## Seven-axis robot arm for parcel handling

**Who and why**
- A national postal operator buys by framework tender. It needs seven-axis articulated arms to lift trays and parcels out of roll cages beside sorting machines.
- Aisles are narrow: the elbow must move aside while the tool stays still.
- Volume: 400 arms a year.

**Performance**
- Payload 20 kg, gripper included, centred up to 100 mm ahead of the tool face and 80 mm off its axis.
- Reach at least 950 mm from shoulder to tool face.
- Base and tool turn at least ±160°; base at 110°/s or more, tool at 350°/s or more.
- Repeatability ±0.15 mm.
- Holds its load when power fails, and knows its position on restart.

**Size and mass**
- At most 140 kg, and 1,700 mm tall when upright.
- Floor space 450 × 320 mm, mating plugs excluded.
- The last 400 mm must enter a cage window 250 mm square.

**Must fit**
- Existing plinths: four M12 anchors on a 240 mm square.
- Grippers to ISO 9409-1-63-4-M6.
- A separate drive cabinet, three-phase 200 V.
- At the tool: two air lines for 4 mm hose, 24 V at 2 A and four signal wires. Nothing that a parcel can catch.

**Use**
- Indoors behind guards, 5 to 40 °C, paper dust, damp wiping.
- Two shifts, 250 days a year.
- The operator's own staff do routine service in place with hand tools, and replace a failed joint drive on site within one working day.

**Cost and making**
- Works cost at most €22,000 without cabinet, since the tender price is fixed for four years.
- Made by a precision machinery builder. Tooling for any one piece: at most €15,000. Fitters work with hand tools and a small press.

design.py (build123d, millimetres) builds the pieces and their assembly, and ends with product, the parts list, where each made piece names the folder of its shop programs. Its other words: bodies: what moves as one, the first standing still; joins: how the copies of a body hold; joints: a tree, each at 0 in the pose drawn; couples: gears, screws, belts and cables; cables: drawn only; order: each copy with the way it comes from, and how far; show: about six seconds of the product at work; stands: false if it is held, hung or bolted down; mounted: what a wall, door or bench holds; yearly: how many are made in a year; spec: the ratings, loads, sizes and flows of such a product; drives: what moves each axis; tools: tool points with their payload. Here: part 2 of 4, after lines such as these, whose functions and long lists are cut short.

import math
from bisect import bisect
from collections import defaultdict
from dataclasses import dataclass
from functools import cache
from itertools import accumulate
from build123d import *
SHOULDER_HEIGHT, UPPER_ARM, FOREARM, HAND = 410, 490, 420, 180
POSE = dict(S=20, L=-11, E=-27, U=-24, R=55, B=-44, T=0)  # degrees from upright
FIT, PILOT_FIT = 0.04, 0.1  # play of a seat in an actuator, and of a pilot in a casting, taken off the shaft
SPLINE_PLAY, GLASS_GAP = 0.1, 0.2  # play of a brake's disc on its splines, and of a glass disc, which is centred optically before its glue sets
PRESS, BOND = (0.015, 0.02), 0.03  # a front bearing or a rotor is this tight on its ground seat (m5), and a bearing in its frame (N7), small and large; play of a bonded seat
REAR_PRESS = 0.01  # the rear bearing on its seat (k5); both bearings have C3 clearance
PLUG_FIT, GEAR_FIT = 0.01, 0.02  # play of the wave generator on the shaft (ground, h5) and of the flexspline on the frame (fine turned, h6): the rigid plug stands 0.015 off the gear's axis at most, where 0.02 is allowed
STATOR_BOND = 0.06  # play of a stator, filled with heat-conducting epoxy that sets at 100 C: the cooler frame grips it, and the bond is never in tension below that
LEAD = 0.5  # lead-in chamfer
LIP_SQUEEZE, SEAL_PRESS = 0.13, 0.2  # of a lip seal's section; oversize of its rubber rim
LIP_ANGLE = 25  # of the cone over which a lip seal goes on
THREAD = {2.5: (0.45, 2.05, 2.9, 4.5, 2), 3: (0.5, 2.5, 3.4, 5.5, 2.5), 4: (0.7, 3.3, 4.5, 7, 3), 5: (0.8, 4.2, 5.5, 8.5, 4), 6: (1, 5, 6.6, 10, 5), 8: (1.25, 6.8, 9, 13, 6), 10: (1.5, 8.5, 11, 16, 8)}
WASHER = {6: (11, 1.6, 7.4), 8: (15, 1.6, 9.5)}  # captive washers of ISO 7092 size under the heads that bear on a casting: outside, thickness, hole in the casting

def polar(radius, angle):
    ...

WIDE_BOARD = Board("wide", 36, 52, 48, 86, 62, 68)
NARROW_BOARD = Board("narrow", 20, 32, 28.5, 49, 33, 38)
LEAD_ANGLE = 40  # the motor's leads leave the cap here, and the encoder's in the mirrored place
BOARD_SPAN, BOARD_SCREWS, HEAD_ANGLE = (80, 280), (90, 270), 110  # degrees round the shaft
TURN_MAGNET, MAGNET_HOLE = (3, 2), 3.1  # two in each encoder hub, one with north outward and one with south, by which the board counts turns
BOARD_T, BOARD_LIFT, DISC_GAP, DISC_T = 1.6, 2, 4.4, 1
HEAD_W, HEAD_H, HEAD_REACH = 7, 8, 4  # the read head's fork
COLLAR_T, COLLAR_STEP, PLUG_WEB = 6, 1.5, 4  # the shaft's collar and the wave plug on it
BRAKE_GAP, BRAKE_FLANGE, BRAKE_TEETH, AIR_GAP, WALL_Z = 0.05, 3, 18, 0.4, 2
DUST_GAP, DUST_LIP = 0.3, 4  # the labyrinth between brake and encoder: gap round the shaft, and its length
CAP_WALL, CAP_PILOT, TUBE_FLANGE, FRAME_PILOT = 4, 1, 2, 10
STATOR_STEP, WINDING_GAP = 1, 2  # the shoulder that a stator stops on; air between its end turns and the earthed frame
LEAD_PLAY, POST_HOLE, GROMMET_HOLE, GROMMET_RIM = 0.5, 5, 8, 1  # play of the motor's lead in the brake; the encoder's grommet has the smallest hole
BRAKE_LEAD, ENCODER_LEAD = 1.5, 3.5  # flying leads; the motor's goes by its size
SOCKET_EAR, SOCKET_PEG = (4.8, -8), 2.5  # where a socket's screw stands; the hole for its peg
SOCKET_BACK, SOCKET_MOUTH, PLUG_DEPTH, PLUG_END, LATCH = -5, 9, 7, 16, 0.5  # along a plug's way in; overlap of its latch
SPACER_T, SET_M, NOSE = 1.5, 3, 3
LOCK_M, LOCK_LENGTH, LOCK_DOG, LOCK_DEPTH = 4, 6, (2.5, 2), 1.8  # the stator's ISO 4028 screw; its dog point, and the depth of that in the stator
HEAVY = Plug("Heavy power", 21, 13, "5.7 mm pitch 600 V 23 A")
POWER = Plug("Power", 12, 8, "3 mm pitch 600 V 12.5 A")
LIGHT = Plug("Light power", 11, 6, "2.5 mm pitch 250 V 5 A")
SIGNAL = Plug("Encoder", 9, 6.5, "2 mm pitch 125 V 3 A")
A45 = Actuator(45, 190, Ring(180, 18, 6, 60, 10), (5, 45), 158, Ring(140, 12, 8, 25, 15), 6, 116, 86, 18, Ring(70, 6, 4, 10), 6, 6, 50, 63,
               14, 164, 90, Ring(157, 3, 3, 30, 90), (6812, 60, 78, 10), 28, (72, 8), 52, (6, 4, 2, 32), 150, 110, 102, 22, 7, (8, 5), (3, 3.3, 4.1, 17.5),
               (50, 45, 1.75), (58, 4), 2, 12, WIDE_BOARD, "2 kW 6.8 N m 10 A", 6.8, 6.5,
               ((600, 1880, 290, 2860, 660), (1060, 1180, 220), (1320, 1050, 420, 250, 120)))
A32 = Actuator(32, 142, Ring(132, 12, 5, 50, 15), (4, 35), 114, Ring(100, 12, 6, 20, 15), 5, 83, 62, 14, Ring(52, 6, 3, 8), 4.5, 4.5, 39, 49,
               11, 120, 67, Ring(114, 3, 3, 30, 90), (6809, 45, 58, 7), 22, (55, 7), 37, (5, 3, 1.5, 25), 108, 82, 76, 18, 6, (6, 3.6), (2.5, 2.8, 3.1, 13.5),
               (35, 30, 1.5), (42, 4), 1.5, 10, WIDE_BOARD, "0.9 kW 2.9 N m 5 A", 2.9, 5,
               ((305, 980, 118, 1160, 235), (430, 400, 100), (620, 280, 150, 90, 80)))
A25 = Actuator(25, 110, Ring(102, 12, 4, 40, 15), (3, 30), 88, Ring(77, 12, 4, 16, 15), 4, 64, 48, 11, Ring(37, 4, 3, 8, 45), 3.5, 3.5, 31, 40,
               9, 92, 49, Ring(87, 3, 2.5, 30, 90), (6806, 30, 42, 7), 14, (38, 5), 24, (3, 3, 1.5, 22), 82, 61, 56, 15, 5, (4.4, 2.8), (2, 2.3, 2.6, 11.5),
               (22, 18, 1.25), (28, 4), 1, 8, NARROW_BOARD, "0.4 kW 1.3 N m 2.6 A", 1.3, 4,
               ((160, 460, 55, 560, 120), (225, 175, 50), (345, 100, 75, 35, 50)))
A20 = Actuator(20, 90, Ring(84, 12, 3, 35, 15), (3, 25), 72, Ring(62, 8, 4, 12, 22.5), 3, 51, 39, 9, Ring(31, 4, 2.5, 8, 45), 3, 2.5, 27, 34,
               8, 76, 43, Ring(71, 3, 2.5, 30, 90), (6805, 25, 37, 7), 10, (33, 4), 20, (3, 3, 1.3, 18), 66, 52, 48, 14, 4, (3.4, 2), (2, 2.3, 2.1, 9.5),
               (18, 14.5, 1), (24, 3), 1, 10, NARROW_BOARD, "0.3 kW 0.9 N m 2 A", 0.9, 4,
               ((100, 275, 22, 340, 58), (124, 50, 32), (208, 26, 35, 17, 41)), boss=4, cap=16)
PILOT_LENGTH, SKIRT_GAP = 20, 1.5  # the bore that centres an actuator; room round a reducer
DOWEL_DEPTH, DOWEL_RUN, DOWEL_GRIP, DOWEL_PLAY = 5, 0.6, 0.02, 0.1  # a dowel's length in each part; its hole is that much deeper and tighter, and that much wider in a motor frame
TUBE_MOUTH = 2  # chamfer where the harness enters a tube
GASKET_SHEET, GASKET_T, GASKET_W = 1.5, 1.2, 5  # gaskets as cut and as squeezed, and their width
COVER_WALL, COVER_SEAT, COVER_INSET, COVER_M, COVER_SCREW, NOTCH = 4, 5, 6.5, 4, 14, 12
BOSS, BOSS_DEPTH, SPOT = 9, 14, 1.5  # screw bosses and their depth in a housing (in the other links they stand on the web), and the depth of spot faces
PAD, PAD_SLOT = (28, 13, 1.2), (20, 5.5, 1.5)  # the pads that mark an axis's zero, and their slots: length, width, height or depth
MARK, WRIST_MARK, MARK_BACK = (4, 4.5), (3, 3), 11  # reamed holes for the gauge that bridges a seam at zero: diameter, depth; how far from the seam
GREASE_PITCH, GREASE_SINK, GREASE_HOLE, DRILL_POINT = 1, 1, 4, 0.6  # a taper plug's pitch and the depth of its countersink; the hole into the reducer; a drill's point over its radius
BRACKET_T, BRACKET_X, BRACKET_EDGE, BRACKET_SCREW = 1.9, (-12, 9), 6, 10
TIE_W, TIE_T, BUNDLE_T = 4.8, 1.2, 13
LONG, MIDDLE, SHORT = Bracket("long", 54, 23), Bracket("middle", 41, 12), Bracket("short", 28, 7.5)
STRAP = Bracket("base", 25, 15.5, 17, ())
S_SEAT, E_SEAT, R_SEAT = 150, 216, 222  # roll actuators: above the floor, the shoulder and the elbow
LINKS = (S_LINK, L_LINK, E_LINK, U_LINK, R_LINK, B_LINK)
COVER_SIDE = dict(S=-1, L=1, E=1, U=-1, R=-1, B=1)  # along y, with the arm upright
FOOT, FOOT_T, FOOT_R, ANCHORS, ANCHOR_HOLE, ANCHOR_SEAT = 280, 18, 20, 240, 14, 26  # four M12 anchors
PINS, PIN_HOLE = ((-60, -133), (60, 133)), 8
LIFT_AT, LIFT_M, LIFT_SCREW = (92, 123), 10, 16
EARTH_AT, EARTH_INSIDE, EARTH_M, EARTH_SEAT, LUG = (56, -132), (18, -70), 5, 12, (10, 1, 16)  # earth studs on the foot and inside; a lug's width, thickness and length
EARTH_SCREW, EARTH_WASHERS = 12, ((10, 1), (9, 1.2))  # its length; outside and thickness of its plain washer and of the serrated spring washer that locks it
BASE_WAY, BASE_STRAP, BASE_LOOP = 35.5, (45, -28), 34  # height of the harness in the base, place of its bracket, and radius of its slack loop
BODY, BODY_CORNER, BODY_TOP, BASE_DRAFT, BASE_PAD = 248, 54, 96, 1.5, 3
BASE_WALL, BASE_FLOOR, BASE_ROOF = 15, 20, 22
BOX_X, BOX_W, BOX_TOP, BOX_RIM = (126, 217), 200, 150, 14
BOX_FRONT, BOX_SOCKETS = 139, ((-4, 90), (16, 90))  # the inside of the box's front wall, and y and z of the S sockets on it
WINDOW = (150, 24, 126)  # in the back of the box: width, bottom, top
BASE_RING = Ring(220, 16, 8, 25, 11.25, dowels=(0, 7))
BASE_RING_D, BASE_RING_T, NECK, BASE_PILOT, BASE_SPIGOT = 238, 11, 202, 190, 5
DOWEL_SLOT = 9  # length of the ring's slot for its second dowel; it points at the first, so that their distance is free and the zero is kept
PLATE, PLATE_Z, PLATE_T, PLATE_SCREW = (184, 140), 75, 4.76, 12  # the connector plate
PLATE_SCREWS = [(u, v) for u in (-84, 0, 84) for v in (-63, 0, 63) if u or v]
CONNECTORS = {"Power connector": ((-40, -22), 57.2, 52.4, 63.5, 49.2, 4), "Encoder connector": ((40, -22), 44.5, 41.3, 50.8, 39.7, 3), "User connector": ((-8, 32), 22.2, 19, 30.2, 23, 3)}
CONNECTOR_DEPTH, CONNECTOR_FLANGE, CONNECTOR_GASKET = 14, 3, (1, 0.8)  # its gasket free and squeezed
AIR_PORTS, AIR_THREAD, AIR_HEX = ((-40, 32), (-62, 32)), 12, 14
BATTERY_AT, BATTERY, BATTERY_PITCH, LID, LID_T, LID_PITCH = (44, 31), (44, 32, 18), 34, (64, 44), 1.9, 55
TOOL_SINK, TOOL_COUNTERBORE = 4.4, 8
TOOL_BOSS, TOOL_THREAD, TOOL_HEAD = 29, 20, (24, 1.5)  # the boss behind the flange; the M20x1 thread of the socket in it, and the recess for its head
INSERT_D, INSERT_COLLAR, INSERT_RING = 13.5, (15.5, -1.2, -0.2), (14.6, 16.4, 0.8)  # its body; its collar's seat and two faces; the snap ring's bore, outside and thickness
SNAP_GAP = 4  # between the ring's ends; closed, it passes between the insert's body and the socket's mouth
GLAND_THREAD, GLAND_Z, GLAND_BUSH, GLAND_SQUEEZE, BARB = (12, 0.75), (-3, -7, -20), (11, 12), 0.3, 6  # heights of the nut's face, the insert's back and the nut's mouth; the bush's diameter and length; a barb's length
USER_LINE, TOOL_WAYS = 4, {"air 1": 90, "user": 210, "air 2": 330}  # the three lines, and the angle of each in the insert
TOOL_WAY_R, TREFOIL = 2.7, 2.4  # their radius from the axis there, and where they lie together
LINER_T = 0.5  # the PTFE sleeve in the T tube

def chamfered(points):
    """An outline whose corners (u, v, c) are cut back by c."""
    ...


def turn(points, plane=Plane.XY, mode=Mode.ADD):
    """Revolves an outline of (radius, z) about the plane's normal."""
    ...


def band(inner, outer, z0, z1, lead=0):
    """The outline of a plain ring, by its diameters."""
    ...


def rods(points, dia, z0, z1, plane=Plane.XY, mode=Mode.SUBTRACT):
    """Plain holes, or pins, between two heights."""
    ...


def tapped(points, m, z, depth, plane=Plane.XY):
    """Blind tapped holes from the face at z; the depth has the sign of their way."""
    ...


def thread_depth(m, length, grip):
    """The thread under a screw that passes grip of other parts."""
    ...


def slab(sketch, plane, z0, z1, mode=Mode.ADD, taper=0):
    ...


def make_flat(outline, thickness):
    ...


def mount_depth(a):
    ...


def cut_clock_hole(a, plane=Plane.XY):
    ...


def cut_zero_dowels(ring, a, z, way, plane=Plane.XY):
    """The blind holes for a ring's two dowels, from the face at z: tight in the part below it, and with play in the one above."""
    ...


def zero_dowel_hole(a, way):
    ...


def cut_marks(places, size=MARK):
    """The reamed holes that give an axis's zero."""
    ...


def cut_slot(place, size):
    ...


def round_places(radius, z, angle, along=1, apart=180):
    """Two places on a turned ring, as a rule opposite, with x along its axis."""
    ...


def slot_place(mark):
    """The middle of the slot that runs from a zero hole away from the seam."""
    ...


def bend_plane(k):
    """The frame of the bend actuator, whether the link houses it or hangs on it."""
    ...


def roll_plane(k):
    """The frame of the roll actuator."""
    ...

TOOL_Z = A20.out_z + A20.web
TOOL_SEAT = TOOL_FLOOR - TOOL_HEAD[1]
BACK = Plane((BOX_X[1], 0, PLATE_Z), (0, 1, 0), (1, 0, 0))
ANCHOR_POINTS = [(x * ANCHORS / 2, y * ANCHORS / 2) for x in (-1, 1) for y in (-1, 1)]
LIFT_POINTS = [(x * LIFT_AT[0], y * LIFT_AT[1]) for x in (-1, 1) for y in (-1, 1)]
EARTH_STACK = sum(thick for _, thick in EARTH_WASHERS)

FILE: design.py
BOSS_TOP = BASE_WAY + BUNDLE_T / 2 - STRAP.thick - BRACKET_T
STRAP_HOLES = [(BASE_STRAP[0], BASE_STRAP[1] + y) for _, y in STRAP.holes]
WALL_SOCKETS = [Plane((BOX_FRONT, y, z), (0, -1, 0), (-1, 0, 0)) for y, z in BOX_SOCKETS]
WALL_PEG, WALL_THREAD = 3, 5  # depth of their holes


def base_outline(grow=0):
    half, cut = BODY / 2 + grow, BODY_CORNER + 0.6 * grow
    with BuildSketch() as outline:
        Polygon(*chamfered([(x * half, y * half, cut) for x, y in ((-1, -1), (1, -1), (1, 1), (-1, 1))]), align=None)
        fillet(outline.vertices(), 30 + grow)
    return outline.sketch


@cache
def base_skin(stock=0):
    """Foot, body and connector box; the back of the box is drawn long, and cut square."""
    outline, length = base_outline(), BOX_X[1] + 7 - BOX_X[0]
    with BuildPart() as skin:
        extrude(outline, BODY_TOP - BASE_PAD, taper=BASE_DRAFT)
        fillet(skin.edges().group_by(Axis.Z)[-1], 2)
        with BuildSketch():
            RectangleRounded(FOOT, FOOT, FOOT_R)
        extrude(amount=FOOT_T + SPOT, taper=BASE_DRAFT)
        with BuildPart() as box:
            with BuildSketch():
                with Locations((BOX_X[0] + length / 2, 0)):
                    Rectangle(length, BOX_W)
            extrude(amount=BOX_TOP, taper=BASE_DRAFT)
            fillet([e for e in box.edges() if e.center().Z > 1 and e.center().X < BOX_X[1]], 8)
        with Locations((BOX_X[0] - 10, 0, 0)):
            Box(50, BOX_W - 30, BODY_TOP - BASE_PAD - 3, align=(Align.CENTER, Align.CENTER, Align.MIN))
        turn([(0, 80), (BASE_RING_D / 2 + 0.5, 80), (BASE_RING_D / 2 - 0.5, BODY_TOP + stock), (0, BODY_TOP + stock)])
    return skin.part


@cache
def base_room():
    """The cored hollow of body and box, and the window."""
    outline, (width, low, high), roof = base_outline(-BASE_WALL), WINDOW, BODY_TOP - BASE_ROOF
    with BuildPart() as room:
        slab(outline, Plane.XY, BASE_FLOOR, roof, taper=BASE_DRAFT)
        for x0, x1, wide, z0, z1 in ((BOX_FRONT, BOX_X[1] - BOX_RIM, BOX_W - 2 * BASE_WALL - 6, BASE_FLOOR, BOX_TOP - BASE_WALL),
                                     (90, BOX_X[0] + 30, width, BASE_FLOOR, roof - 2), (BOX_X[1] - BOX_RIM - 5, BOX_X[1] + 10, width, low, high)):
            with BuildSketch(Plane.YZ.offset(x0)):
                with Locations((0, (z0 + z1) / 2)):
                    RectangleRounded(wide, z1 - z0, 8)
            extrude(amount=x1 - x0)
        rods([*STRAP_HOLES, EARTH_INSIDE], EARTH_SEAT, BASE_FLOOR - 1, BOSS_TOP + SPOT)
    return room.part


def base_ring_depth():
    return thread_depth(BASE_RING.m, BASE_RING.length, BASE_RING_T)


def plate_depth():
    return thread_depth(COVER_M, PLATE_SCREW, PLATE_T + GASKET_T)


def strap_depth():
    return thread_depth(COVER_M, BRACKET_SCREW, BRACKET_T)


def earth_depth():
    return thread_depth(EARTH_M, EARTH_SCREW, EARTH_STACK + LUG[1])


def make_base():
    skin, room = base_skin(), base_room()
    with BuildPart() as base:
        add(skin)
        add(room, mode=Mode.SUBTRACT)
        split(bisect_by=BACK, keep=Keep.BOTTOM)
        turn([(0, 1), (BASE_PILOT / 2 + LEAD + 1, 1), (BASE_PILOT / 2, -LEAD), (BASE_PILOT / 2, -BASE_ROOF - 1), (0, -BASE_ROOF - 1)], Plane.XY.offset(BODY_TOP), Mode.SUBTRACT)
        tapped(BASE_RING.points, BASE_RING.m, BODY_TOP, -base_ring_depth())
        cut_zero_dowels(BASE_RING, A45, BODY_TOP - S_SEAT, -1, seat_plane("S"))
        rods(ANCHOR_POINTS, ANCHOR_HOLE, -1, FOOT_T + 3)
        rods(LIFT_POINTS, LIFT_M, -1, FOOT_T + 3)
        rods(ANCHOR_POINTS + LIFT_POINTS, ANCHOR_SEAT, FOOT_T, FOOT_T + 3)
        rods(PINS, PIN_HOLE, -1, FOOT_T + 3)
        rods([EARTH_AT], EARTH_M, -1, FOOT_T + 3)
        rods([EARTH_AT], EARTH_SEAT, FOOT_T, FOOT_T + 3)
        rods([*STRAP_HOLES, EARTH_INSIDE], EARTH_SEAT + 2, BOSS_TOP, BOSS_TOP + 3)
        tapped(STRAP_HOLES, COVER_M, BOSS_TOP, -strap_depth())
        tapped([EARTH_INSIDE], EARTH_M, BOSS_TOP, -earth_depth())
        tapped(PLATE_SCREWS, COVER_M, 0, -plate_depth(), BACK)
        for place in WALL_SOCKETS:
            rods([(0, 0)], SOCKET_PEG, -1, WALL_PEG, place)
            tapped([SOCKET_EAR], 2.5, 0, WALL_THREAD, place)
    return base.part


def base_ring_outline():
    """In the frame of the S actuator."""
    bore, low, spigot = A45.body / 2, BODY_TOP - S_SEAT, (BASE_PILOT - PILOT_FIT) / 2
    return [(bore, 0, LEAD), (bore, -PILOT_LENGTH), (bore + 5, -PILOT_LENGTH - 5), (bore + 5, low - BASE_SPIGOT, LEAD), (spigot, low - BASE_SPIGOT, LEAD), (spigot, low),
            (BASE_RING_D / 2, low, LEAD), (BASE_RING_D / 2, low + BASE_RING_T, 1), (NECK / 2, low + BASE_RING_T), (NECK / 2, 0, 1)]


BASE_MARKS = round_places(NECK / 2, -MARK_BACK, 90, -1)
ROUND_DOWEL, SLOT_DOWEL = BASE_RING.dowel_points
BASE_SLOT = (DOWEL_SLOT, zero_dowel_hole(A45, 1), DOWEL_DEPTH + DOWEL_RUN)
BASE_SLOT_PLACE = Plane((*SLOT_DOWEL, BODY_TOP - S_SEAT), Vector(ROUND_DOWEL) - Vector(SLOT_DOWEL), (0, 0, -1))


def make_base_ring():
    low = BODY_TOP - S_SEAT
    with BuildPart() as ring:
        turn(base_ring_outline())
        tapped(A45.mount.points, A45.mount.m, 0, -mount_depth(A45))
        rods(BASE_RING.points, THREAD[BASE_RING.m][2], low - 1, low + BASE_RING_T + 1)
        cut_clock_hole(A45)
        rods([ROUND_DOWEL], zero_dowel_hole(A45, 1), low - 1, low + DOWEL_DEPTH + DOWEL_RUN)
        cut_slot(BASE_SLOT_PLACE, BASE_SLOT)
        for mark in BASE_MARKS:
            cut_slot(slot_place(mark), PAD_SLOT)
        cut_marks(BASE_MARKS)
    return ring.part


def square(at, pitch):
    return [(at[0] + u * pitch / 2, at[1] + v * pitch / 2) for u in (-1, 1) for v in (-1, 1)]


def pair(pitch, at=(0, 0)):
    return [(at[0] + u * pitch / 2, at[1]) for u in (-1, 1)]


def connector_screws(m):
    return [p for at, *_, pitch, size in CONNECTORS.values() if size == m for p in square(at, pitch)]


def holed(size, corner, holes, window=None, at=(0, 0)):
    """A rounded rectangle with groups of round holes, and a window of (width, height, corner) at that place."""
    with BuildSketch() as outline:
        RectangleRounded(*size, corner)
        for points, dia in holes:
            with Locations(*points):
                Circle(dia / 2, mode=Mode.SUBTRACT)
        if window:
            with Locations(at):
                RectangleRounded(*window, mode=Mode.SUBTRACT)
    return outline.sketch


HATCH = (BATTERY[0] + 2, BATTERY[1] + 2, 4)


def plate_outline():
    return holed(PLATE, 5, [(PLATE_SCREWS, THREAD[COVER_M][2]), (AIR_PORTS, AIR_THREAD + 0.6), *(([at], rear + 1) for at, _, rear, *_ in CONNECTORS.values())], HATCH, BATTERY_AT)


PLATE_THREADS = {4: connector_screws(4), 3: connector_screws(3) + pair(LID_PITCH, BATTERY_AT)}


def make_plate():
    outline = plate_outline()
    with BuildPart() as plate:
        extrude(outline, PLATE_T)
        for m, points in PLATE_THREADS.items():
            rods(points, m, -1, PLATE_T + 1)
    return plate.part


def plate_gasket_outline():
    return holed(PLATE, 5, [(PLATE_SCREWS, THREAD[COVER_M][2])], (WINDOW[0], WINDOW[2] - WINDOW[1], 8))


def make_plate_gasket():
    return make_flat(plate_gasket_outline(), GASKET_SHEET)


def lid_outline():
    return holed(LID, 4, [(pair(LID_PITCH) + pair(BATTERY_PITCH), THREAD[3][2])])


def make_lid():
    return make_flat(lid_outline(), LID_T)


def lid_gasket_outline():
    return holed(LID, 4, [(pair(LID_PITCH), THREAD[3][2])], HATCH)


def make_lid_gasket():
    return make_flat(lid_gasket_outline(), GASKET_SHEET)


# ---------------------------------------------------------------- made parts of an actuator
def frame_outline(a):
    """The oil seal has a shoulder; behind its pilot the wall is relieved. The spigot and both bearing seats are fine turned in one chucking."""
    width, seat, seal, hub, stator = a.bearing[3], a.bearing_seat / 2, a.seal[0] / 2, a.hub / 2, a.stator / 2
    spigot, pilot, rear = (a.out_dia - GEAR_FIT) / 2, (a.body - PILOT_FIT) / 2, a.rear_dia / 2
    return [(seat, a.back_z, LEAD), (seat, a.back_z + width), (seal - 1, a.back_z + width), (seal - 1, a.seal_z), (seal, a.seal_z), (seal, a.front_z - width, LEAD),
            (seat, a.front_z - width), (seat, a.front_z, LEAD), (hub, a.front_z, LEAD), (hub, a.spigot_z), (spigot, a.spigot_z, 0.3), (spigot, a.flange_t),
            (a.dia / 2, a.flange_t, LEAD), (a.dia / 2, 0, LEAD), (pilot, 0), (pilot, -FRAME_PILOT), (rear, -FRAME_PILOT - 1), (rear, a.frame_z, LEAD),
            (stator, a.frame_z, LEAD), (stator, a.stack_z), (stator - STATOR_STEP, a.stack_z), (stator - STATOR_STEP, WALL_Z), (hub, WALL_Z), (hub, a.back_z)]


def rear_depth(a):
    return thread_depth(a.rear.m, a.rear.length, a.frame_z - a.rear_z)


def radial(z):
    """A plane whose normal is the +x radius at that height."""
    return Plane((0, 0, z), (0, 1, 0), (1, 0, 0))


def make_frame(a):
    with BuildPart() as frame:
        turn(frame_outline(a))
        turn(band(a.pilot_groove[0], a.body + 1, *a.pilot_groove[1:]), mode=Mode.SUBTRACT)
        rods(a.mount.points, THREAD[a.mount.m][2], -1, a.flange_t + 1)
        tapped(a.rear.points, a.rear.m, a.frame_z, rear_depth(a))
        rods(a.hold_ring.points, a.hold_ring.m, -1, a.flange_t + 1)
        rods([a.clock_at], a.dowel + DOWEL_PLAY, -1, a.flange_t + 1)
        rods([(0, 0)], LOCK_M, a.stator / 2 - 1, a.body / 2 + 1, radial(a.lock_z))
    return frame.part


def shaft_seats(a):
    """The ground seats from the tail on, as diameter and two heights: encoder hub, brake hub, rotor yoke, rear bearing with the seal's track, front bearing.
    Each is larger than the one before, and the front bearing goes on warm, so that nothing is pushed over another part's seat."""
    ends = (a.tail_z, a.hub_z, a.motor_z, a.back_z - SPACER_T / 2, a.front_z - a.bearing[3] - 1, a.front_z)
    return list(zip((a.tail - FIT, a.keyed - BOND, a.yoke_seat, a.shaft + REAR_PRESS, a.journal), ends, ends[1:]))


def shaft_outline(a, stock=0):
    """From the tail along the outside, and back through the bore; the nose holds the seal that keeps grease from the encoder. With stock, the small steps are still to be ground."""
    (seal, seal_w), spigot, (tail, *steps) = a.tube_seal, (a.spigot - PLUG_FIT) / 2 + stock, shaft_seats(a)
    first, tail_end, step, *seats = [(dia / 2 + stock, z) for dia, *ends in [tail, *([(a.journal, a.hub_z, a.front_z)] if stock else steps)] for z in ends]
    return [(a.bore / 2, a.tail_z, LEAD), (*first, LEAD + stock), tail_end, (*step, 0.3 + 1.8 * stock), *seats, (a.shoulder / 2, a.front_z), (a.shoulder / 2, a.front_z + COLLAR_STEP),
            (a.collar / 2, a.front_z + COLLAR_STEP, LEAD), (a.collar / 2, a.wave_z, LEAD), (spigot, a.wave_z), (spigot, a.nose_z, 0.3 + stock),
            (seal / 2, a.nose_z, 0.3), (seal / 2, a.nose_z - seal_w), (a.bore / 2, a.nose_z - seal_w)]


def key_outline(a):
    z0, z1 = a.key_z
    with BuildSketch(radial((z0 + z1) / 2).offset(a.shaft / 2 - a.key[2])) as outline:
        SlotOverall(z1 - z0, a.key[0], rotation=90)
    return outline.sketch


def make_shaft(a):
    keyway = key_outline(a)
    with BuildPart() as shaft:
        turn(shaft_outline(a))
        extrude(keyway, 5, mode=Mode.SUBTRACT)
        rods(a.wave.points, a.wave.m, a.front_z + COLLAR_STEP - 0.1, a.wave_z + 1)
    return shaft.part


def keyway_top(a):
    return a.shaft / 2 - a.key[2] + a.key[1] + 0.2


def cut_keyway(a, z0, z1):
    with Locations((keyway_top(a) / 2, 0, (z0 + z1) / 2)):
        Box(keyway_top(a), a.key[0], z1 - z0 + 2, mode=Mode.SUBTRACT)


def yoke_outline(a, stock=0):
    bore, cup, seat, rim = a.keyed / 2 - stock, a.hub / 2 + 1, (a.yoke - FIT) / 2, a.rotor / 2 - 1
    neck, floor, back = a.keyed / 2 + 5, a.back_z - SPACER_T, a.stack_z - a.stack
    return [(bore, a.motor_z, LEAD + stock), (neck, a.motor_z, LEAD), (neck, back - 1.5), (rim, back - 1.5), (rim, back), (seat, back), (seat, a.stack_z, 0.3), (cup, a.stack_z, 0.3), (cup, floor), (bore, floor, LEAD + stock)]


def make_yoke(a):
    with BuildPart() as yoke:
        turn(yoke_outline(a))
        cut_keyway(a, a.motor_z, a.back_z - SPACER_T)
    return yoke.part


def disc_hub_outline(a):
    bore, outer, spigot = a.tail / 2, a.board.hub / 2, (a.board.disc_bore - GLASS_GAP) / 2
    return [(bore, a.tail_z, 0.3), (spigot, a.tail_z, 0.2), (spigot, a.disc_z), (outer, a.disc_z), (outer, a.hub_z, LEAD), (bore, a.hub_z, 0.2)]


def hub_screw_z(a):
    return (a.hub_z + a.disc_z) / 2


def magnet_places(a):
    return round_places(a.board.hub / 2, hub_screw_z(a), 90)


def make_disc_hub(a):
    with BuildPart() as hub:
        turn(disc_hub_outline(a))
        rods([(0, 0)], SET_M, a.tail / 2 - 1, a.board.hub / 2 + 1, radial(hub_screw_z(a)))
        for place in magnet_places(a):
            rods([(0, 0)], MAGNET_HOLE, 1, -TURN_MAGNET[1], place)
    return hub.part


def cap_outline(a):
    outer, inner, bore = a.rear_dia / 2, a.stator / 2, a.tube[0] / 2
    return [(bore, a.rear_z, LEAD), (outer, a.rear_z, LEAD), (outer, a.cap_z, 0.3), (inner, a.cap_z, 0.3), (inner, a.rear_z + CAP_WALL), (bore, a.rear_z + CAP_WALL)]


def socket_sizes(a):
    return {A45: HEAVY, A20: LIGHT}.get(a, POWER), SIGNAL


def power_grommet(a):
    return {A45: "Heavy power grommet", A32: "Medium power grommet"}.get(a, "Power grommet")


def make_cap(a):
    with BuildPart() as cap:
        turn(cap_outline(a))
        rods(a.rear.points, THREAD[a.rear.m][2], a.rear_z - 1, a.cap_z + 1)
        rods(a.tube_ring.points, a.tube_ring.m, a.rear_z - 1, a.rear_z + CAP_WALL + 1)
        for at, dia in zip(a.lead_points, (a.grommet, GROMMET_HOLE)):
            rods([at], dia, a.rear_z - 1, a.rear_z + CAP_WALL + 1)
    return cap.part


def tube_dia(a):
    return a.tube[0] - 0.06


def tube_outline(a, stock=0):
    """It is ground all along, and hard where the two lip seals run; they go on greased, over its polished cone."""
    outer, inner, flange, back = tube_dia(a) / 2 + stock, a.tube[1] / 2, a.tube[0] / 2 + 7, a.rear_z - TUBE_FLANGE
    cone, tip = a.cone_z - stock / math.tan(math.radians(LIP_ANGLE)), tube_dia(a) / 2 - a.tube[2]
    return [(inner, back, TUBE_MOUTH), (flange, back, 0.3), (flange, a.rear_z), (outer, a.rear_z), (outer, cone), (tip, a.tip_z), (inner, a.tip_z, 0.3)]


def make_tube(a):
    with BuildPart() as tube:
        turn(tube_outline(a))
        rods(a.tube_ring.points, THREAD[a.tube_ring.m][2], a.rear_z - TUBE_FLANGE - 1, a.rear_z + 1)
    return tube.part


def spacer_outline(a):
    """It is ground last, so that the rotor yoke closes the bearings without play."""
    return band(a.shaft + 0.1, a.shoulder, a.back_z - SPACER_T, a.back_z)


def make_spacer(a):
    with BuildPart() as spacer:
        turn(spacer_outline(a))
    return spacer.part


BOARD_HOLE = 2.7


def make_board(b):
    """Seen from the parts' side, so its angles run the other way round the shaft."""
    first, last = BOARD_SPAN
    with BuildPart() as board:
        with BuildSketch():
            with BuildLine():
                for radius in (b.inner, b.outer):
                    ThreePointArc(polar(radius, first), polar(radius, 180), polar(radius, last))
                for angle in BOARD_SPAN:
                    Line(polar(b.inner, angle), polar(b.outer, angle))
            make_face()
        extrude(amount=BOARD_T)
        rods(b.screws, BOARD_HOLE, -1, BOARD_T + 1)
    return board.part


# ---------------------------------------------------------------- bought parts of an actuator
def make_ring(inner, outer, z0, z1, lead=0):
    with BuildPart() as ring:
        turn(band(inner, outer, z0, z1, lead))
    return ring.part


def make_flexspline(a):
    teeth, top = a.spline / 2 - 0.2, a.wave_z + a.wave_w + 1
    with BuildPart() as hat:
        turn([(a.out_dia / 2, a.flange_t, 0.3), (a.dia / 2, a.flange_t), (a.dia / 2, a.hat_z), (teeth - 0.6, a.hat_z), (teeth - 0.6, a.wave_z - 2), (teeth, a.wave_z - 1),
              (teeth, top), (teeth - 1.3, top), (teeth - 1.3, a.hat_z - 1), (a.out_dia / 2, a.hat_z - 1)])
        turn(band(a.hat_ring - 1.3 * a.cord, a.hat_ring + 1.3 * a.cord, a.flange_t - 1, a.flange_t + 0.8 * a.cord), mode=Mode.SUBTRACT)
        for ring in (a.mount, a.hold_ring):
            rods(ring.points, THREAD[ring.m][2], 0, a.hat_z + 1)
    return hat.part


def make_bearing_race(a):
    inner, z, g = a.out_dia / 2 + 0.3, a.roller_z, a.roller
    with BuildPart() as race:
        turn([(inner, a.hat_z), (a.dia / 2, a.hat_z), (a.dia / 2, a.ring_top, LEAD), (inner, a.ring_top), (inner, z + g - 0.3), (inner + g - 0.3, z), (inner, z - g + 0.3)])
        turn(band(a.out_dia, a.output_seal[0], a.ring_top - a.output_seal[1], a.ring_top + 1), mode=Mode.SUBTRACT)
        for ring in (a.mount, a.hold_ring):
            rods(ring.points, THREAD[ring.m][2], 0, a.ring_top + 1)
    return race.part


def make_rollers(a):
    r, z, g = a.out_dia / 2, a.roller_z, a.roller
    with BuildPart() as rollers:
        turn([(r - g + 0.1, z), (r + 0.05, z - g + 0.05), (r + g, z), (r + 0.05, z + g - 0.05)])
    return rollers.part


def output_depth(a):
    return a.output.length - a.web + 4 * THREAD[a.output.m][0] + (TOOL_SINK if a is A20 else 0)


def make_circular_spline(a):
    outer, teeth, z, g = (a.out_dia - FIT) / 2, a.spline / 2, a.roller_z, a.roller
    with BuildPart() as spline:
        turn([(teeth + 1.5, a.hat_z + 1), (outer, a.hat_z + 1), (outer, z - g), (outer - g, z), (outer, z + g), (outer, a.out_z, LEAD), (teeth, a.out_z), (teeth, a.wave_z - 1), (teeth + 1.5, a.wave_z - 3)])
        turn(band(a.face_ring - 1.3 * a.cord, a.face_ring + 1.3 * a.cord, a.out_z - 0.8 * a.cord, a.out_z + 1), mode=Mode.SUBTRACT)
        rods(a.output.points, a.output.m, a.out_z - output_depth(a), a.out_z + 1)
        rods([a.dowel_at], a.dowel + 0.15, a.out_z - DOWEL_DEPTH - 1, a.out_z + 1)
    return spline.part


def make_wave_generator(a):
    """The plug with its flexible ball bearing; the oval is drawn round."""
    plug, outer, z0, z1 = a.plug / 2, a.spline / 2 - 1.6, a.wave_z, a.wave_z + a.wave_w
    race, recess = (outer - plug) / 5, a.wave.pcd / 2 + THREAD[a.wave.m][3] / 2 + 0.4
    with BuildPart() as wave:
        turn([(a.spigot / 2, z0, 0.3), (plug + race, z0), (plug + race, z1), (recess, z1), (recess, z0 + PLUG_WEB), (a.spigot / 2, z0 + PLUG_WEB)])
        turn(band(2 * (outer - race), 2 * outer, z0, z1))
        with Locations((0, 0, (z0 + z1) / 2)):
            Torus((plug + outer) / 2, 0.35 * (outer - plug))
        rods(a.wave.points, THREAD[a.wave.m][2], z0 - 1, z1)
    return wave.part


def make_bearing_inner(a):
    return make_ring(a.shaft, a.shaft + 0.317 * (a.bearing[2] - a.shaft), 0, a.bearing[3], 0.3)


def make_bearing_outer(a):
    """With its balls and shields."""
    _, bore, outside, width = a.bearing
    inner, race, outer = bore / 2 + 0.1585 * (outside - bore) + 0.05, outside / 2 - 0.15 * (outside - bore), outside / 2
    with BuildPart() as ring:
        turn([(inner, 0.5), (race, 0.5), (race, 0), (outer, 0, 0.3), (outer, width, 0.3), (race, width), (race, width - 0.5), (inner, width - 0.5)])
    return ring.part


def make_lip_seal(shaft, outside, width):
    """Drawn free: its lip a little inside the shaft, and its rim a little over the seat."""
    lip, outer = shaft / 2, (outside + SEAL_PRESS) / 2
    wall, free = (outer - lip) / 3.5, lip - LIP_SQUEEZE * (outer - lip)
    with BuildPart() as seal:
        turn([(lip + wall, 0), (outer, 0, 0.3), (outer, width, 0.3), (outer - wall, width), (outer - wall, wall), (lip + 1.6 * wall, wall), (lip + wall, 0.8 * width), (free, 0.8 * width), (free, 0.6 * width)])
    return seal.part


def make_oil_seal(a):
    return make_lip_seal(a.shaft, *a.seal)


def make_tube_seal(a):
    return make_lip_seal(tube_dia(a), *a.tube_seal)


def make_output_seal(a):
    return make_lip_seal(a.out_dia - FIT, *a.output_seal)


def make_o_ring(mean, cord):
    with BuildPart() as ring:
        Torus(mean / 2, cord / 2)
    return ring.part


def make_flange_o_ring(a):
    return make_o_ring(a.hat_ring, a.cord)


def make_output_o_ring(a):
    return make_o_ring(a.face_ring, a.cord)


def make_pilot_o_ring(a):
    return make_o_ring(a.pilot_groove[0] + a.cord, a.cord)


def make_slit_disc(b):
    return make_ring(b.disc_bore, b.disc, 0, DISC_T, 0.3)


def make_key(a):
    outline = key_outline(a)
    with BuildPart() as key:
        extrude(outline, a.key[1])
    return key.part


def make_turn_magnet():
    return make_ring(0, TURN_MAGNET[0], 0, TURN_MAGNET[1], 0.15)


def make_grommet(seat, holes):
    """Drawn free, a little over its seat in the cap; holes: diameter and x of each."""
    body = (seat + SEAL_PRESS) / 2
    with BuildPart() as grommet:
        turn([(0, -GROMMET_RIM), (body + 0.7, -GROMMET_RIM), (body + 0.7, 0), (body, 0), (body, CAP_WALL, 0.2), (0, CAP_WALL)])
        for dia, x in holes:
            rods([(x, 0)], dia, -GROMMET_RIM - 1, CAP_WALL + 1)
    return grommet.part


def make_power_grommet(a):
    return make_grommet(a.grommet, [(a.lead, 0), (BRAKE_LEAD, -a.beside)])


STATOR_SLOTS, ROTOR_POLES = 24, 20

TOOTH_TIP, SLOT_MOUTH = 0.8, 1.5  # thickness of a tooth's tip, and the gap between two tips


def winding_bars(a):
    """The slots between parallel teeth; the lock screw stands behind a tooth."""
    tooth, back = a.iron
    inner, outer = a.rotor / 2 + AIR_GAP + TOOTH_TIP, a.stator / 2 - back
    with BuildSketch() as bars:
        Circle(outer)
        Circle(inner, mode=Mode.SUBTRACT)
        with PolarLocations((inner + outer) / 2, STATOR_SLOTS):
            Rectangle(outer - inner + 2, tooth, mode=Mode.SUBTRACT)
    return bars.sketch


def make_stator(a):
    slots = winding_bars(a)
    with BuildPart() as core:
        turn(band(a.rotor + 2 * AIR_GAP, a.stator - STATOR_BOND, a.stack_z - a.stack, a.stack_z, 0.3))
        slab(slots, Plane.XY, a.motor_z, 0, Mode.SUBTRACT)
        with Locations((0, 0, a.lock_z)), PolarLocations(a.rotor / 2 + AIR_GAP, STATOR_SLOTS, 180 / STATOR_SLOTS):
            Box(4 * TOOTH_TIP, SLOT_MOUTH, a.stack + 2, mode=Mode.SUBTRACT)
        rods([(0, 0)], LOCK_DOG[0] + 0.1, a.stator / 2 - LOCK_DEPTH, a.stator, radial(a.lock_z))
    return core.part


def make_winding(a):
    bars, inner, outer = winding_bars(a), a.rotor + 2 * AIR_GAP + 1.6, a.stator - 2 * (STATOR_STEP + WINDING_GAP)
    with BuildPart() as winding:
        slab(bars, Plane.XY, a.stack_z - a.stack - 0.3, a.stack_z + 0.3)
        turn(band(inner, outer, a.stack_z + 0.3, 0, 1))
        turn(band(inner, outer, a.motor_z, a.stack_z - a.stack - 0.3, 1))
    return winding.part


def make_magnets(a):
    with BuildPart() as magnets:
        turn(band(a.yoke, a.rotor, a.stack_z - a.stack, a.stack_z, 0.3))
        with PolarLocations(a.rotor / 2, ROTOR_POLES):
            Box((a.rotor - a.yoke) / 2, 1.5, 200, mode=Mode.SUBTRACT)
    return magnets.part


def brake_posts(a):
    return [polar(a.lead_x, LEAD_ANGLE + angle) for angle in (60, 180, 300)]


def brake_springs(a):
    return [polar(a.lead_x, LEAD_ANGLE + angle) for angle in range(30, 360, 60)]


def coil_band(a, gap=0):
    return band(a.shaft + 16 + gap, a.lining - gap, a.field_z + 4.5, a.core_z + (1 if not gap else -0.3))


def make_brake_core(a):
    """Field core with its flange, posts and end plate, and the bosses for the encoder board.
    Its lip and the encoder hub behind it make a labyrinth that keeps the lining's dust in; the motor's lead is sealed in its hole with silicone."""
    with BuildPart() as core:
        turn(band(a.shaft + 12, a.stator - FIT, a.field_z, a.core_z, 0.3))
        turn(band(a.keyed + 2 * DUST_GAP, a.shaft + 14, a.field_z, a.field_z + DUST_LIP))
        turn(band(a.stator - 4, a.rear_dia, a.cap_z, a.frame_z))
        turn(coil_band(a), mode=Mode.SUBTRACT)
        turn(band(a.shaft + 14, a.stator - 2, a.brake_z - a.brake[0], a.brake_z))
        rods(brake_posts(a), 4.5, a.core_z - 1, a.brake_z - 1, mode=Mode.ADD)
        rods(a.board.screws, 5.5, a.board_z, a.field_z + 1, mode=Mode.ADD)
        rods(brake_springs(a), 4.2, a.core_z - 5, a.core_z + 1)
        rods(a.board.screws, 2.5, a.board_z - 1, a.board_z + 5.8)
        rods(a.rear.points, THREAD[a.rear.m][2], a.field_z, a.frame_z + 1)
        rods(a.lead_points[:1], a.lead + LEAD_PLAY, a.field_z - 1, a.brake_z + 1)
    return core.part


def make_brake_coil(a):
    with BuildPart() as coil:
        turn(coil_band(a, 0.2))
    return coil.part


def make_brake_armature(a):
    """With the six springs that close it."""
    with BuildPart() as armature:
        turn(band(a.shaft + 12, a.stator - 2, a.armature_z - a.brake[2], a.armature_z))
        rods(brake_springs(a), 3.8, a.core_z - 5, a.armature_z - 1, mode=Mode.ADD)
        rods(brake_springs(a), 2.4, a.core_z - 6, a.armature_z - a.brake[2])
        rods(brake_posts(a), POST_HOLE, a.core_z - 1, a.armature_z + 1)
        rods(a.lead_points[:1], a.lead + 2 * LEAD_PLAY, a.core_z - 1, a.armature_z + 1)
    return armature.part


def brake_spline(a, play=0):
    with BuildSketch() as spline:
        Circle(a.shaft / 2 + 3.5 + play)
        with PolarLocations(a.shaft / 2 + 3.4 + play, BRAKE_TEETH):
            Rectangle(4, round(math.pi * a.shaft / BRAKE_TEETH / 2, 1) + play)
    return spline.sketch


def make_brake_hub(a):
    spline = brake_spline(a)
    with BuildPart() as hub:
        slab(spline, Plane.XY, a.brake_hub_z, a.motor_z)
        rods([(0, 0)], a.keyed, a.brake_hub_z - 1, a.motor_z + 1)
        cut_keyway(a, a.brake_hub_z, a.motor_z)
    return hub.part


def make_brake_disc(a):
    """Drawn released. It floats on the hub's splines, so that the armature clamps it against the end plate and both linings bite."""
    spline = brake_spline(a, SPLINE_PLAY)
    with BuildPart() as disc:
        turn(band(0, a.lining, a.lining_z - a.brake[1], a.lining_z))
        slab(spline, Plane.XY, a.brake_hub_z, a.motor_z, Mode.SUBTRACT)
    return disc.part


def make_read_head():
    """A fork with the LED over the disc and the detector under it; x = 0 at the disc's rim."""
    with BuildPart() as head:
        with Locations((-0.5, 0, HEAD_H / 2)):
            Box(2 * HEAD_REACH - 1, HEAD_W, HEAD_H)
        with Locations((0.5 - HEAD_REACH, 0, DISC_GAP + DISC_T / 2)):
            Box(2 * HEAD_REACH, HEAD_W, DISC_T + 1, mode=Mode.SUBTRACT)
    return head.part


def make_socket(c):
    """A receptacle on the end of a flying lead, whose mouth looks along +y, with a peg, an ear for its screw and the catch for the latch."""
    top = -c.height
    with BuildPart() as socket:
        with Locations((0, (SOCKET_BACK + SOCKET_MOUTH) / 2, top / 2)):
            Box(c.width, SOCKET_MOUTH - SOCKET_BACK, c.height)
        with BuildSketch():
            with Locations((SOCKET_EAR[0], SOCKET_EAR[1] + 2)):
                SlotCenterToCenter(4, 5.5, rotation=90)
        extrude(amount=-2)
        rods([SOCKET_EAR], THREAD[2.5][2], -3, 1)
        rods([(0, 0)], SOCKET_PEG - 0.2, -0.5, 1.5, mode=Mode.ADD)
        with Locations((0, SOCKET_MOUTH, top / 2)):
            Box(c.width - 2, 2 * PLUG_DEPTH, c.height - 2, mode=Mode.SUBTRACT)
        with Locations((2, SOCKET_MOUTH, -1)):  # its keyway
            Box(1.5, 2 * PLUG_DEPTH, 1, mode=Mode.SUBTRACT)
        with BuildSketch(Plane.YZ):
            Polygon((6, top), (6, top - LATCH - 0.1), (6.5, top - LATCH - 0.1), (8, top), align=None)
        extrude(amount=2, both=True)
    return socket.part


def make_plug(c):
    top, arm = -c.height, -c.height - LATCH - 0.2
    with BuildPart() as plug:
        with Locations((0, SOCKET_MOUTH, top / 2)):
            Box(c.width - 2.3, 2 * PLUG_DEPTH - 0.4, c.height - 2.3)
        with Locations((2, SOCKET_MOUTH, -1.1)):  # its key
            Box(1.2, 2 * PLUG_DEPTH - 0.4, 0.9)
        with Locations((0, (SOCKET_MOUTH + PLUG_END) / 2, top / 2)):
            Box(c.width - 1, PLUG_END - SOCKET_MOUTH, c.height - 1)
        with BuildSketch(Plane.YZ):  # the latch
            Polygon((PLUG_END, top + 1), (PLUG_END - 1.5, top + 1), (PLUG_END - 1.5, arm), (5.8, arm), (5.8, top - 0.1), (5.3, top - 0.1), (4, arm), (4, arm - 0.8), (PLUG_END, arm - 0.8), align=None)
        extrude(amount=2, both=True)
    return plug.part


SOCKET_TOP, SOCKET_LENGTH = TOOL_HEAD[1] - 0.2, TOOL_SEAT - A20.tube_z + LEAD


def insert_key(play=0, mode=Mode.ADD):
    """The lug on the insert's collar, or with play its way in the socket."""
    collar, low, high = INSERT_COLLAR
    with Locations((collar / 2, 0, low)):
        Box(2 + play, 2 + play, (SOCKET_TOP if play else high) - low, align=(Align.CENTER, Align.CENTER, Align.MIN), mode=mode)


def make_tool_socket():
    """The shell, from the face under its head. It lies below the floor of the tool's recess, and its back clears the cable tube's cone."""
    head, bore, (collar, low, high), (_, groove, ring) = TOOL_HEAD[0] / 2 - 0.2, INSERT_D / 2 + 0.1, INSERT_COLLAR, INSERT_RING
    clear, floor = A20.tube[0] / 2 - 0.2, A20.tip_z + 0.4 - TOOL_SEAT
    with BuildPart() as socket:
        turn([(bore, floor), (clear, floor), (clear, -SOCKET_LENGTH), (TOOL_THREAD / 2, -SOCKET_LENGTH, 0.3), (TOOL_THREAD / 2, 0), (head, 0), (head, SOCKET_TOP, 0.3),
              (collar / 2, SOCKET_TOP, 0.3), (collar / 2, high + ring), (groove / 2, high + ring), (groove / 2, high), (collar / 2, high), (collar / 2, low), (bore, low, 0.2)])
        insert_key(FIT, Mode.SUBTRACT)
        rods([(0, 10), (0, -10)], 2.1, 0.2, SOCKET_TOP + 1)  # for a pin spanner
    return socket.part


def tool_way(name):
    return polar(TOOL_WAY_R, TOOL_WAYS[name])


def make_tool_insert():
    """With a barb for each hose and the contacts of the user cable. With the snap ring off it comes out at the front, on the slack of its lines."""
    body, thread, (collar, low, high), (face, back, _) = INSERT_D / 2, GLAND_THREAD[0] / 2, INSERT_COLLAR, GLAND_Z
    rim, air = collar / 2 - 0.05, [tool_way("air 1"), tool_way("air 2")]
    with BuildPart() as insert:
        turn([(0, back), (thread, back, 0.3), (thread, face), (body, face), (body, low), (rim, low), (rim, high), (body, high), (body, SOCKET_TOP, 0.3),
              (5.5, SOCKET_TOP), (5.5, 0), (6, 0), (6, -1), (5.5, -1), (5.5, -2), (0, -2)])  # its mouth, with the groove for the latch of the tool's plug
        insert_key()
        for at in air:
            turn([(0, back + 1), (1.3, back + 1), (1.3, back - BARB / 2), (1.65, back - BARB / 2), (1.15, back - BARB), (0, back - BARB)], Plane((*at, 0)))
        rods([tool_way("user")], 3, back - BARB, back + 1, mode=Mode.ADD)
        rods(air, 1.8, back - BARB - 1, 0)
        rods([polar(4.3, TOOL_WAYS["user"] + angle) for angle in range(-65, 66, 26)], 1.2, back + 1, 0)
    return insert.part


def make_tool_bush():
    """Drawn free. The gland nut squeezes it round the three lines, and the hoses onto their barbs."""
    dia, length = GLAND_BUSH
    with BuildPart() as bush:
        turn(band(0, dia, GLAND_Z[1] - length, GLAND_Z[1], 0.2))
        rods([tool_way(name) for name in TOOL_WAYS], USER_LINE, GLAND_Z[2], 0)
    return bush.part


def make_tool_gland():
    """It turns inside the cable tube."""
    outer, thread, room, mouth = INSERT_D / 2, GLAND_THREAD[0] / 2, (GLAND_BUSH[0] - SEAL_PRESS) / 2, TOOL_WAY_R + USER_LINE / 2 + 0.2
    (face, back, end), floor = GLAND_Z, GLAND_Z[1] - GLAND_BUSH[1] + GLAND_SQUEEZE
    with BuildPart() as nut:
        turn([(mouth, end, 0.5), (outer, end, 0.5), (outer, face), (thread, face), (thread, back - 0.5), (room, back - 1.5), (room, floor), (mouth, floor)])
        with Locations(*[(x, 0, end) for x, _ in pair(INSERT_D + 1)]):  # flats for a spanner
            Box(2.5, INSERT_D, 8, mode=Mode.SUBTRACT)
    return nut.part


def make_tool_ring():
    bore, outside, thick = INSERT_RING
    with BuildPart() as ring:
        turn(band(bore, outside, INSERT_COLLAR[2], INSERT_COLLAR[2] + thick))
        with Locations((-bore / 2, 0)):
            Box(4, SNAP_GAP, 4, mode=Mode.SUBTRACT)
    return ring.part


def make_tube_liner():
    """Drawn free, a little over the bore. Its flare lies in the tube's mouth, and it ends short of the gland nut."""
    back, bore, end, over = A20.rear_z - TUBE_FLANGE, A20.tube[1] / 2, TOOL_SEAT + GLAND_Z[2] - 1, SEAL_PRESS / 2
    with BuildPart() as liner:
        turn([(bore + TUBE_MOUTH, back), (bore + over, back + TUBE_MOUTH - over), (bore + over, end, 0.2), (bore - LINER_T, end), (bore - LINER_T, back + TUBE_MOUTH - 0.2), (bore + TUBE_MOUTH - 0.35, back - 0.35)])
    return liner.part


# ---------------------------------------------------------------- standard parts
@cache
def make_screw(m, length):
    _, _, _, head, key = THREAD[m]
    with BuildPart() as screw:
        turn([(0, -length), (m / 2, -length, 0.12 * m), (m / 2, 0), (head / 2, 0), (head / 2, m, 0.1 * m), (0, m)])
        with BuildSketch(Plane.XY.offset(m)):
            RegularPolygon(key / 2, 6, major_radius=False)
        extrude(amount=-0.55 * m, mode=Mode.SUBTRACT)
    return screw.part


def make_washer_screw(m, length):
    """From the face that bears on the work."""
    (outside, thick, _), plain = WASHER[m], make_screw(m, length)
    with BuildPart() as screw:
        with Locations((0, 0, thick)):
            add(plain)
        turn(band(0, outside, 0, thick))
    return screw.part


def make_earth_screw():
    """From the face that bears on the work."""
    ((plain, thick), (spring, _)), bare = EARTH_WASHERS, make_screw(EARTH_M, EARTH_SCREW)
    with BuildPart() as screw:
        turn(band(0, spring, thick, EARTH_STACK))
        with PolarLocations(spring / 2, 16):
            Box(1.2, 0.5, 10, mode=Mode.SUBTRACT)
        turn(band(0, plain, 0, thick))
        with Locations((0, 0, EARTH_STACK)):
            add(bare)
    return screw.part


def make_grease_plug(m):
    """From its top; the thread's taper is left out."""
    with BuildPart() as plug:
        turn(band(0, m, -m, 0, 0.5))
        with BuildSketch():
            RegularPolygon(m / 4, 6, major_radius=False)
        extrude(amount=-m / 2, mode=Mode.SUBTRACT)
    return plug.part


def make_lock_screw():
    """From the tip of its dog."""
    dog, long = LOCK_DOG
    with BuildPart() as screw:
        turn([(0, 0), (dog / 2, 0, 0.2), (dog / 2, long), (LOCK_M / 2, long, 0.4), (LOCK_M / 2, LOCK_LENGTH), (0, LOCK_LENGTH)])
        with BuildSketch(Plane.XY.offset(LOCK_LENGTH)):
            RegularPolygon(1, 6, major_radius=False)
        extrude(amount=-2.5, mode=Mode.SUBTRACT)
    return screw.part


SET_LENGTH = 4


def make_set_screw():
    with BuildPart() as screw:
        turn([(0, -SET_LENGTH), (SET_M / 2, -SET_LENGTH, 0.35), (SET_M / 2, 0), (0, 0)])
        with BuildSketch():
            RegularPolygon(0.75, 6, major_radius=False)
        extrude(amount=-1.56, mode=Mode.SUBTRACT)
    return screw.part


def make_dowel(a):
    return make_ring(0, a.dowel, 0, 2 * DOWEL_DEPTH, 0.1 * a.dowel)


def make_connector(name):
    """A circular flange socket, with its key and contacts."""
    _, shell, rear, flange, pitch, m = CONNECTORS[name]
    with BuildPart() as connector:
        with BuildSketch():
            RectangleRounded(flange, flange, 4)
        extrude(amount=CONNECTOR_FLANGE)
        turn([(0, -CONNECTOR_DEPTH), (rear / 2, -CONNECTOR_DEPTH, 1), (rear / 2, 0), (shell / 2, 0), (shell / 2, 20, 1), (shell / 2 - 2.5, 20), (shell / 2 - 2.5, 9), (0, 9)])
        rods([polar(shell * r, angle) for r, step in ((0.14, 90), (0.3, 30)) for angle in range(0, 360, step)], shell / 20, 8, 15, mode=Mode.ADD)
        with Locations((0, shell / 2 - 2.5, 14)):
            Box(2.5, 2.5, 11)
        rods(square((0, 0), pitch), THREAD[m][2], -1, CONNECTOR_FLANGE + 1)
    return connector.part


def make_connector_gasket(name):
    _, _, rear, flange, pitch, m = CONNECTORS[name]
    return make_flat(holed((flange, flange), 4, [([(0, 0)], rear + 0.4), (square((0, 0), pitch), THREAD[m][2])]), CONNECTOR_GASKET[0])


AIR_NUT = 4


def make_air_port():
    """A bulkhead union, with a push-in fitting at each end."""
    with BuildPart() as port:
        with BuildSketch():
            RegularPolygon(AIR_HEX / 2, 6, major_radius=False)
        extrude(amount=AIR_NUT)
        rods([(0, 0)], AIR_THREAD, -CONNECTOR_DEPTH, 1, mode=Mode.ADD)
        rods([(0, 0)], 10, 0, 13, mode=Mode.ADD)
        rods([(0, 0)], 4, 1, 14)
        rods([(0, 0)], 2.5, -CONNECTOR_DEPTH - 1, 4)
    return port.part


def make_air_nut():
    with BuildPart() as nut:
        with BuildSketch():
            RegularPolygon(AIR_HEX / 2, 6, major_radius=False)
            Circle(AIR_THREAD / 2, mode=Mode.SUBTRACT)
        extrude(amount=-AIR_NUT)
    return nut.part


BATTERY_THREAD = 8


def make_battery():
    with BuildPart() as pack:
        with BuildSketch():
            RectangleRounded(*BATTERY[:2], 4)
        extrude(amount=-BATTERY[2])
        rods(pair(BATTERY_PITCH), 3, -BATTERY_THREAD, 1)
    return pack.part


def make_lug():
    width, thick, length = LUG
    with BuildPart() as lug:
        rods([(0, 0)], width, 0, thick, mode=Mode.ADD)
        with Locations((length / 2, 0, thick / 2)):
            Box(length, 4, thick)
        rods([(0, 2.4)], 4.6, length - 7, length, Plane.YZ, Mode.ADD)
        rods([(0, 0)], EARTH_M + 0.3, -1, thick + 1)
    return lug.part


# ---------------------------------------------------------------- where the links stand
AXES = "SLEURBT"
PARENT = dict(zip(AXES, ["base", *AXES]))
BENDS = "LUB"
LINK = {k.name: k for k in LINKS}
JOINT, _at = {}, Pos()
for _axis, _rise in zip(AXES, (SHOULDER_HEIGHT, 0, UPPER_ARM, 0, FOREARM, 0, HAND)):
    JOINT[_axis] = _at = _at * Pos(0, 0, _rise) * (Rot(0, POSE[_axis], 0) if _axis in BENDS else Rot(0, 0, POSE[_axis]))
PLACE = {k.name: JOINT[k.name] * Plane((0, 0, 0), (0, 0, -1 if k.housing else 1), (0, COVER_SIDE[k.name], 0)).location for k in LINKS}


def seat_plane(axis):
    """The actuator's frame, in that of the base or link which houses it."""
    if axis == "S":
        return Plane((0, 0, S_SEAT), (0, -1, 0), (0, 0, 1))
    k = LINK[PARENT[axis]]
    return bend_plane(k) if k.housing else roll_plane(k)


def socket_planes(axis):
    """Its power and encoder sockets, in the same frame: on the bracket under the cover, or behind the connector plate. Their mouths look toward the harness."""
    if axis == "S":
        return WALL_SOCKETS
    k = LINK[PARENT[axis]]
    return [Plane((k.way[0], side * k.bracket.sockets, k.face + BRACKET_T), (0, 1 if k.housing else -1, 0), (0, 0, -1)) for side in (1, -1)]


def housing_place(axis):
    return PLACE.get(PARENT[axis], Pos())


def seat_place(axis):
    return housing_place(axis) * seat_plane(axis).location


def output_place(axis):
    """The same frame, turned with the output."""
    if axis == "T":
        return JOINT["T"] * Pos(0, 0, -TOOL_Z)
    k = LINK[axis]
    return PLACE[axis] * (roll_plane(k) if k.housing else bend_plane(k)).location


def point(place, *xyz):
    return [round(v, 4) for v in (place * Pos(*xyz)).position]


def way(place, x=0, y=0, z=1):
    return [round(v, 6) for v in (place * Pos(x, y, z)).position - place.position]


# ---------------------------------------------------------------- pieces
WHITE, BLUE, STEEL, BLACK = "#e9eae4 paint", "#0f4c9e paint", "steel", "blackened steel"
FLIP = Rot(180, 0, 0)
pieces, places, bodies, joins = {}, defaultdict(list), defaultdict(list, base=[]), []


def made(name, material, finish):
    pieces[name] = {"folder": name.lower().replace(" ", "_"), "material": material, "finish": finish}


def bought(name, sold_as, material, finish, **more):
    pieces[name] = {"bought": sold_as, "material": material, "finish": finish, **more}


def female(points, m, z0, z1):
    return [{"male": False, "d": m, "pitch": THREAD[m][0], "from": [x, y, z0], "to": [x, y, z1]} for x, y in points]


made("Base", "cast iron", WHITE)
made("Base ring", "steel C45", WHITE)
made("Connector plate", "mild steel S235", "zinc steel")
made("Battery lid", "steel DC01", "zinc steel")
made("Lid gasket", "rubber NBR", "black rubber")
made("Plate gasket", "rubber NBR", "black rubber")
made("Forearm ring", "aluminium 6061-T6", WHITE)
made("Wrist ring", "aluminium 6061-T6", WHITE)
made("Tool flange", "steel C45", "nickel")
for k in LINKS:
    made(f"{k.name} link", "aluminium A356", WHITE)  # heat treated to T6
    made(f"{k.name} cover", "aluminium A356", BLUE)
    made(f"{k.name} gasket", "rubber NBR", "black rubber")
for b in (LONG, MIDDLE, SHORT, STRAP):
    made(f"Cable bracket {b.name}", "steel DC01", "zinc steel")
    bought(f"Cable tie {b.name}", f"cable tie 4.8 mm, {b.name}", "PA6", "white plastic", flexible=True, grams=1)
for b in (WIDE_BOARD, NARROW_BOARD):
    made(f"Encoder board {b.name}", "FR4", "green plastic")
    bought(f"Slit disc {b.name}", f"glass slit disc {b.disc} x {b.disc_bore}, absolute, with nonius tracks of 1024, 1023 and 992 lines", "glass", "clear")
    bought(f"Read head {b.name}", f"transmissive absolute optical read head for the {b.disc} mm nonius disc, 20 bits a turn, SPI, 5 V", "PBT-GF30", "black plastic", grams=1)
for a in (A45, A32, A25, A20):
    n, (reducer_g, motor_g, brake_g) = a.size, a.grams
    made(f"Motor frame {n}", "aluminium 6061-T6", "aluminium")
    made(f"Hollow shaft {n}", "alloy steel 42CrMo4", STEEL)
    made(f"Rotor yoke {n}", "steel C45", STEEL)
    made(f"Disc hub {n}", "aluminium 6061-T6", "aluminium")
    made(f"Rear cap {n}", "aluminium 6061-T6", "aluminium")
    made(f"Cable tube {n}", "alloy steel 42CrMo4", STEEL)
    made(f"Bearing spacer {n}", "steel C45", STEEL)
    reducer = f"strain wave reducer SHG-{n} hat type with cross-roller bearing"
    bought(f"Flexspline {n}", reducer, "alloy steel 42CrMo4", STEEL, grams=reducer_g[0])
    bought(f"Cross-roller race {n}", reducer, "bearing steel 100Cr6", STEEL, grams=reducer_g[1])
    bought(f"Cross rollers {n}", reducer, "bearing steel 100Cr6", "chrome", grams=reducer_g[2])
    bought(f"Circular spline {n}", reducer, "bearing steel 100Cr6", STEEL, grams=reducer_g[3], threads=female(a.output.points, a.output.m, a.out_z, a.out_z - output_depth(a)))
    bought(f"Output seal {n}", reducer, "rubber NBR", "black rubber", grams=round(a.out_dia * a.cord / 20))
    bought(f"Wave generator {n}", reducer, "bearing steel 100Cr6", "chrome", grams=reducer_g[4])
    motor = f"frameless servo motor {a.stator} mm 200 V {a.motor}"
    bought(f"Stator {n}", motor, "electrical steel M270-35A", "dark grey paint", grams=motor_g[0])
    bought(f"Stator winding {n}", motor, "copper", "copper", grams=motor_g[1])
    bought(f"Rotor magnets {n}", motor, "neodymium", "nickel", grams=motor_g[2])
    brake = f"spring-applied holding brake {a.stator} mm 24 V {round(1.25 * a.torque, 1)} N m"
    bought(f"Brake core {n}", brake, "mild steel S235", BLACK, grams=brake_g[0], threads=female(a.board.screws, 2.5, a.board_z, a.board_z + 5.8))
    bought(f"Brake coil {n}", brake, "copper", "copper", grams=brake_g[1])
    bought(f"Brake armature {n}", brake, "steel C45", STEEL, grams=brake_g[2])
    bought(f"Brake disc {n}", brake, "steel C45", "#7a5a3a plastic", grams=brake_g[3])
    bought(f"Brake hub {n}", brake, "steel C45", STEEL, grams=brake_g[4])
    number, bore, outside, width = a.bearing
    for ring in ("inner", "outer"):
        bought(f"Bearing {number} {ring} ring", f"ball bearing {number}-2Z C3 {bore}x{outside}x{width}", "bearing steel 100Cr6", STEEL)
    bought(f"Oil seal {n}", f"oil seal {a.shaft}x{a.seal[0]}x{a.seal[1]} FKM", "rubber FKM", "#5a3a2a rubber")
    bought(f"Tube seal {n}", f"lip seal {a.tube[0]}x{a.tube_seal[0]}x{a.tube_seal[1]} FKM", "rubber FKM", "#5a3a2a rubber")
    bought(f"Key {n}", f"parallel key DIN 6885 {a.key[0]}x{a.key[1]}x{a.key[3]}", "steel C45", STEEL)
    pieces[f"Flange O-ring {n}"] = {"bought": f"ORING {a.hat_ring - a.cord:g}x{a.cord:g}"}
    pieces[f"Output O-ring {n}"] = {"bought": f"ORING {a.face_ring - a.cord:g}x{a.cord:g}"}
    pieces[f"Pilot O-ring {n}"] = {"bought": f"ORING {a.pilot_groove[0]:g}x{a.cord:g}"}
    pieces[f"Dowel {n}"] = {"bought": f"ISO2338 {a.dowel}x{2 * DOWEL_DEPTH}"}
pieces["Set screw"] = {"bought": f"ISO4026 M{SET_M}x{SET_LENGTH}"}
pieces["Turn magnet"] = {"bought": f"MAGNET {TURN_MAGNET[0]}x{TURN_MAGNET[1]}"}
bought("Stator screw", f"dog point set screw ISO 4028 M{LOCK_M}x{LOCK_LENGTH}", "bolt steel 23MnB4", BLACK,
       threads=[{"male": True, "d": LOCK_M, "pitch": THREAD[LOCK_M][0], "from": [0, 0, LOCK_LENGTH], "to": [0, 0, LOCK_DOG[1]]}])
for a in (A45, A32, A25):
    bought(power_grommet(a), f"rubber grommet for a hole of {a.grommet} mm, two leads of {a.lead} and {BRAKE_LEAD} mm", "rubber NBR", "black rubber")
bought("Encoder grommet", f"rubber grommet for a hole of {GROMMET_HOLE} mm, one lead", "rubber NBR", "black rubber")
for m in (A45.grease_m, A25.grease_m):
    bought(f"Grease plug M{m}", f"hexagon socket taper plug M{m}x{GREASE_PITCH}", "free-cutting steel 11SMnPb30", "zinc steel",
           threads=[{"male": True, "d": m, "pitch": GREASE_PITCH, "from": [0, 0, 0], "to": [0, 0, -m]}])
for c in (HEAVY, POWER, LIGHT, SIGNAL):
    bought(f"{c.name} socket", f"keyed crimp receptacle with mounting ear, 6-pole, {c.rating}", "PBT-GF30 V0", "black plastic", grams=round(c.width / 3))
    bought(f"{c.name} plug", f"keyed crimp plug with latch and cable clamp, 6-pole, {c.rating}", "PA6 V0", "white plastic", grams=round(c.width / 4))
bought("Tool socket", f"keyed panel shell M{TOOL_THREAD}x1 for a front-release insert", "brass C360", "nickel",
       threads=[{"male": True, "d": TOOL_THREAD, "pitch": 1, "from": [0, 0, 0], "to": [0, 0, -SOCKET_LENGTH]}])
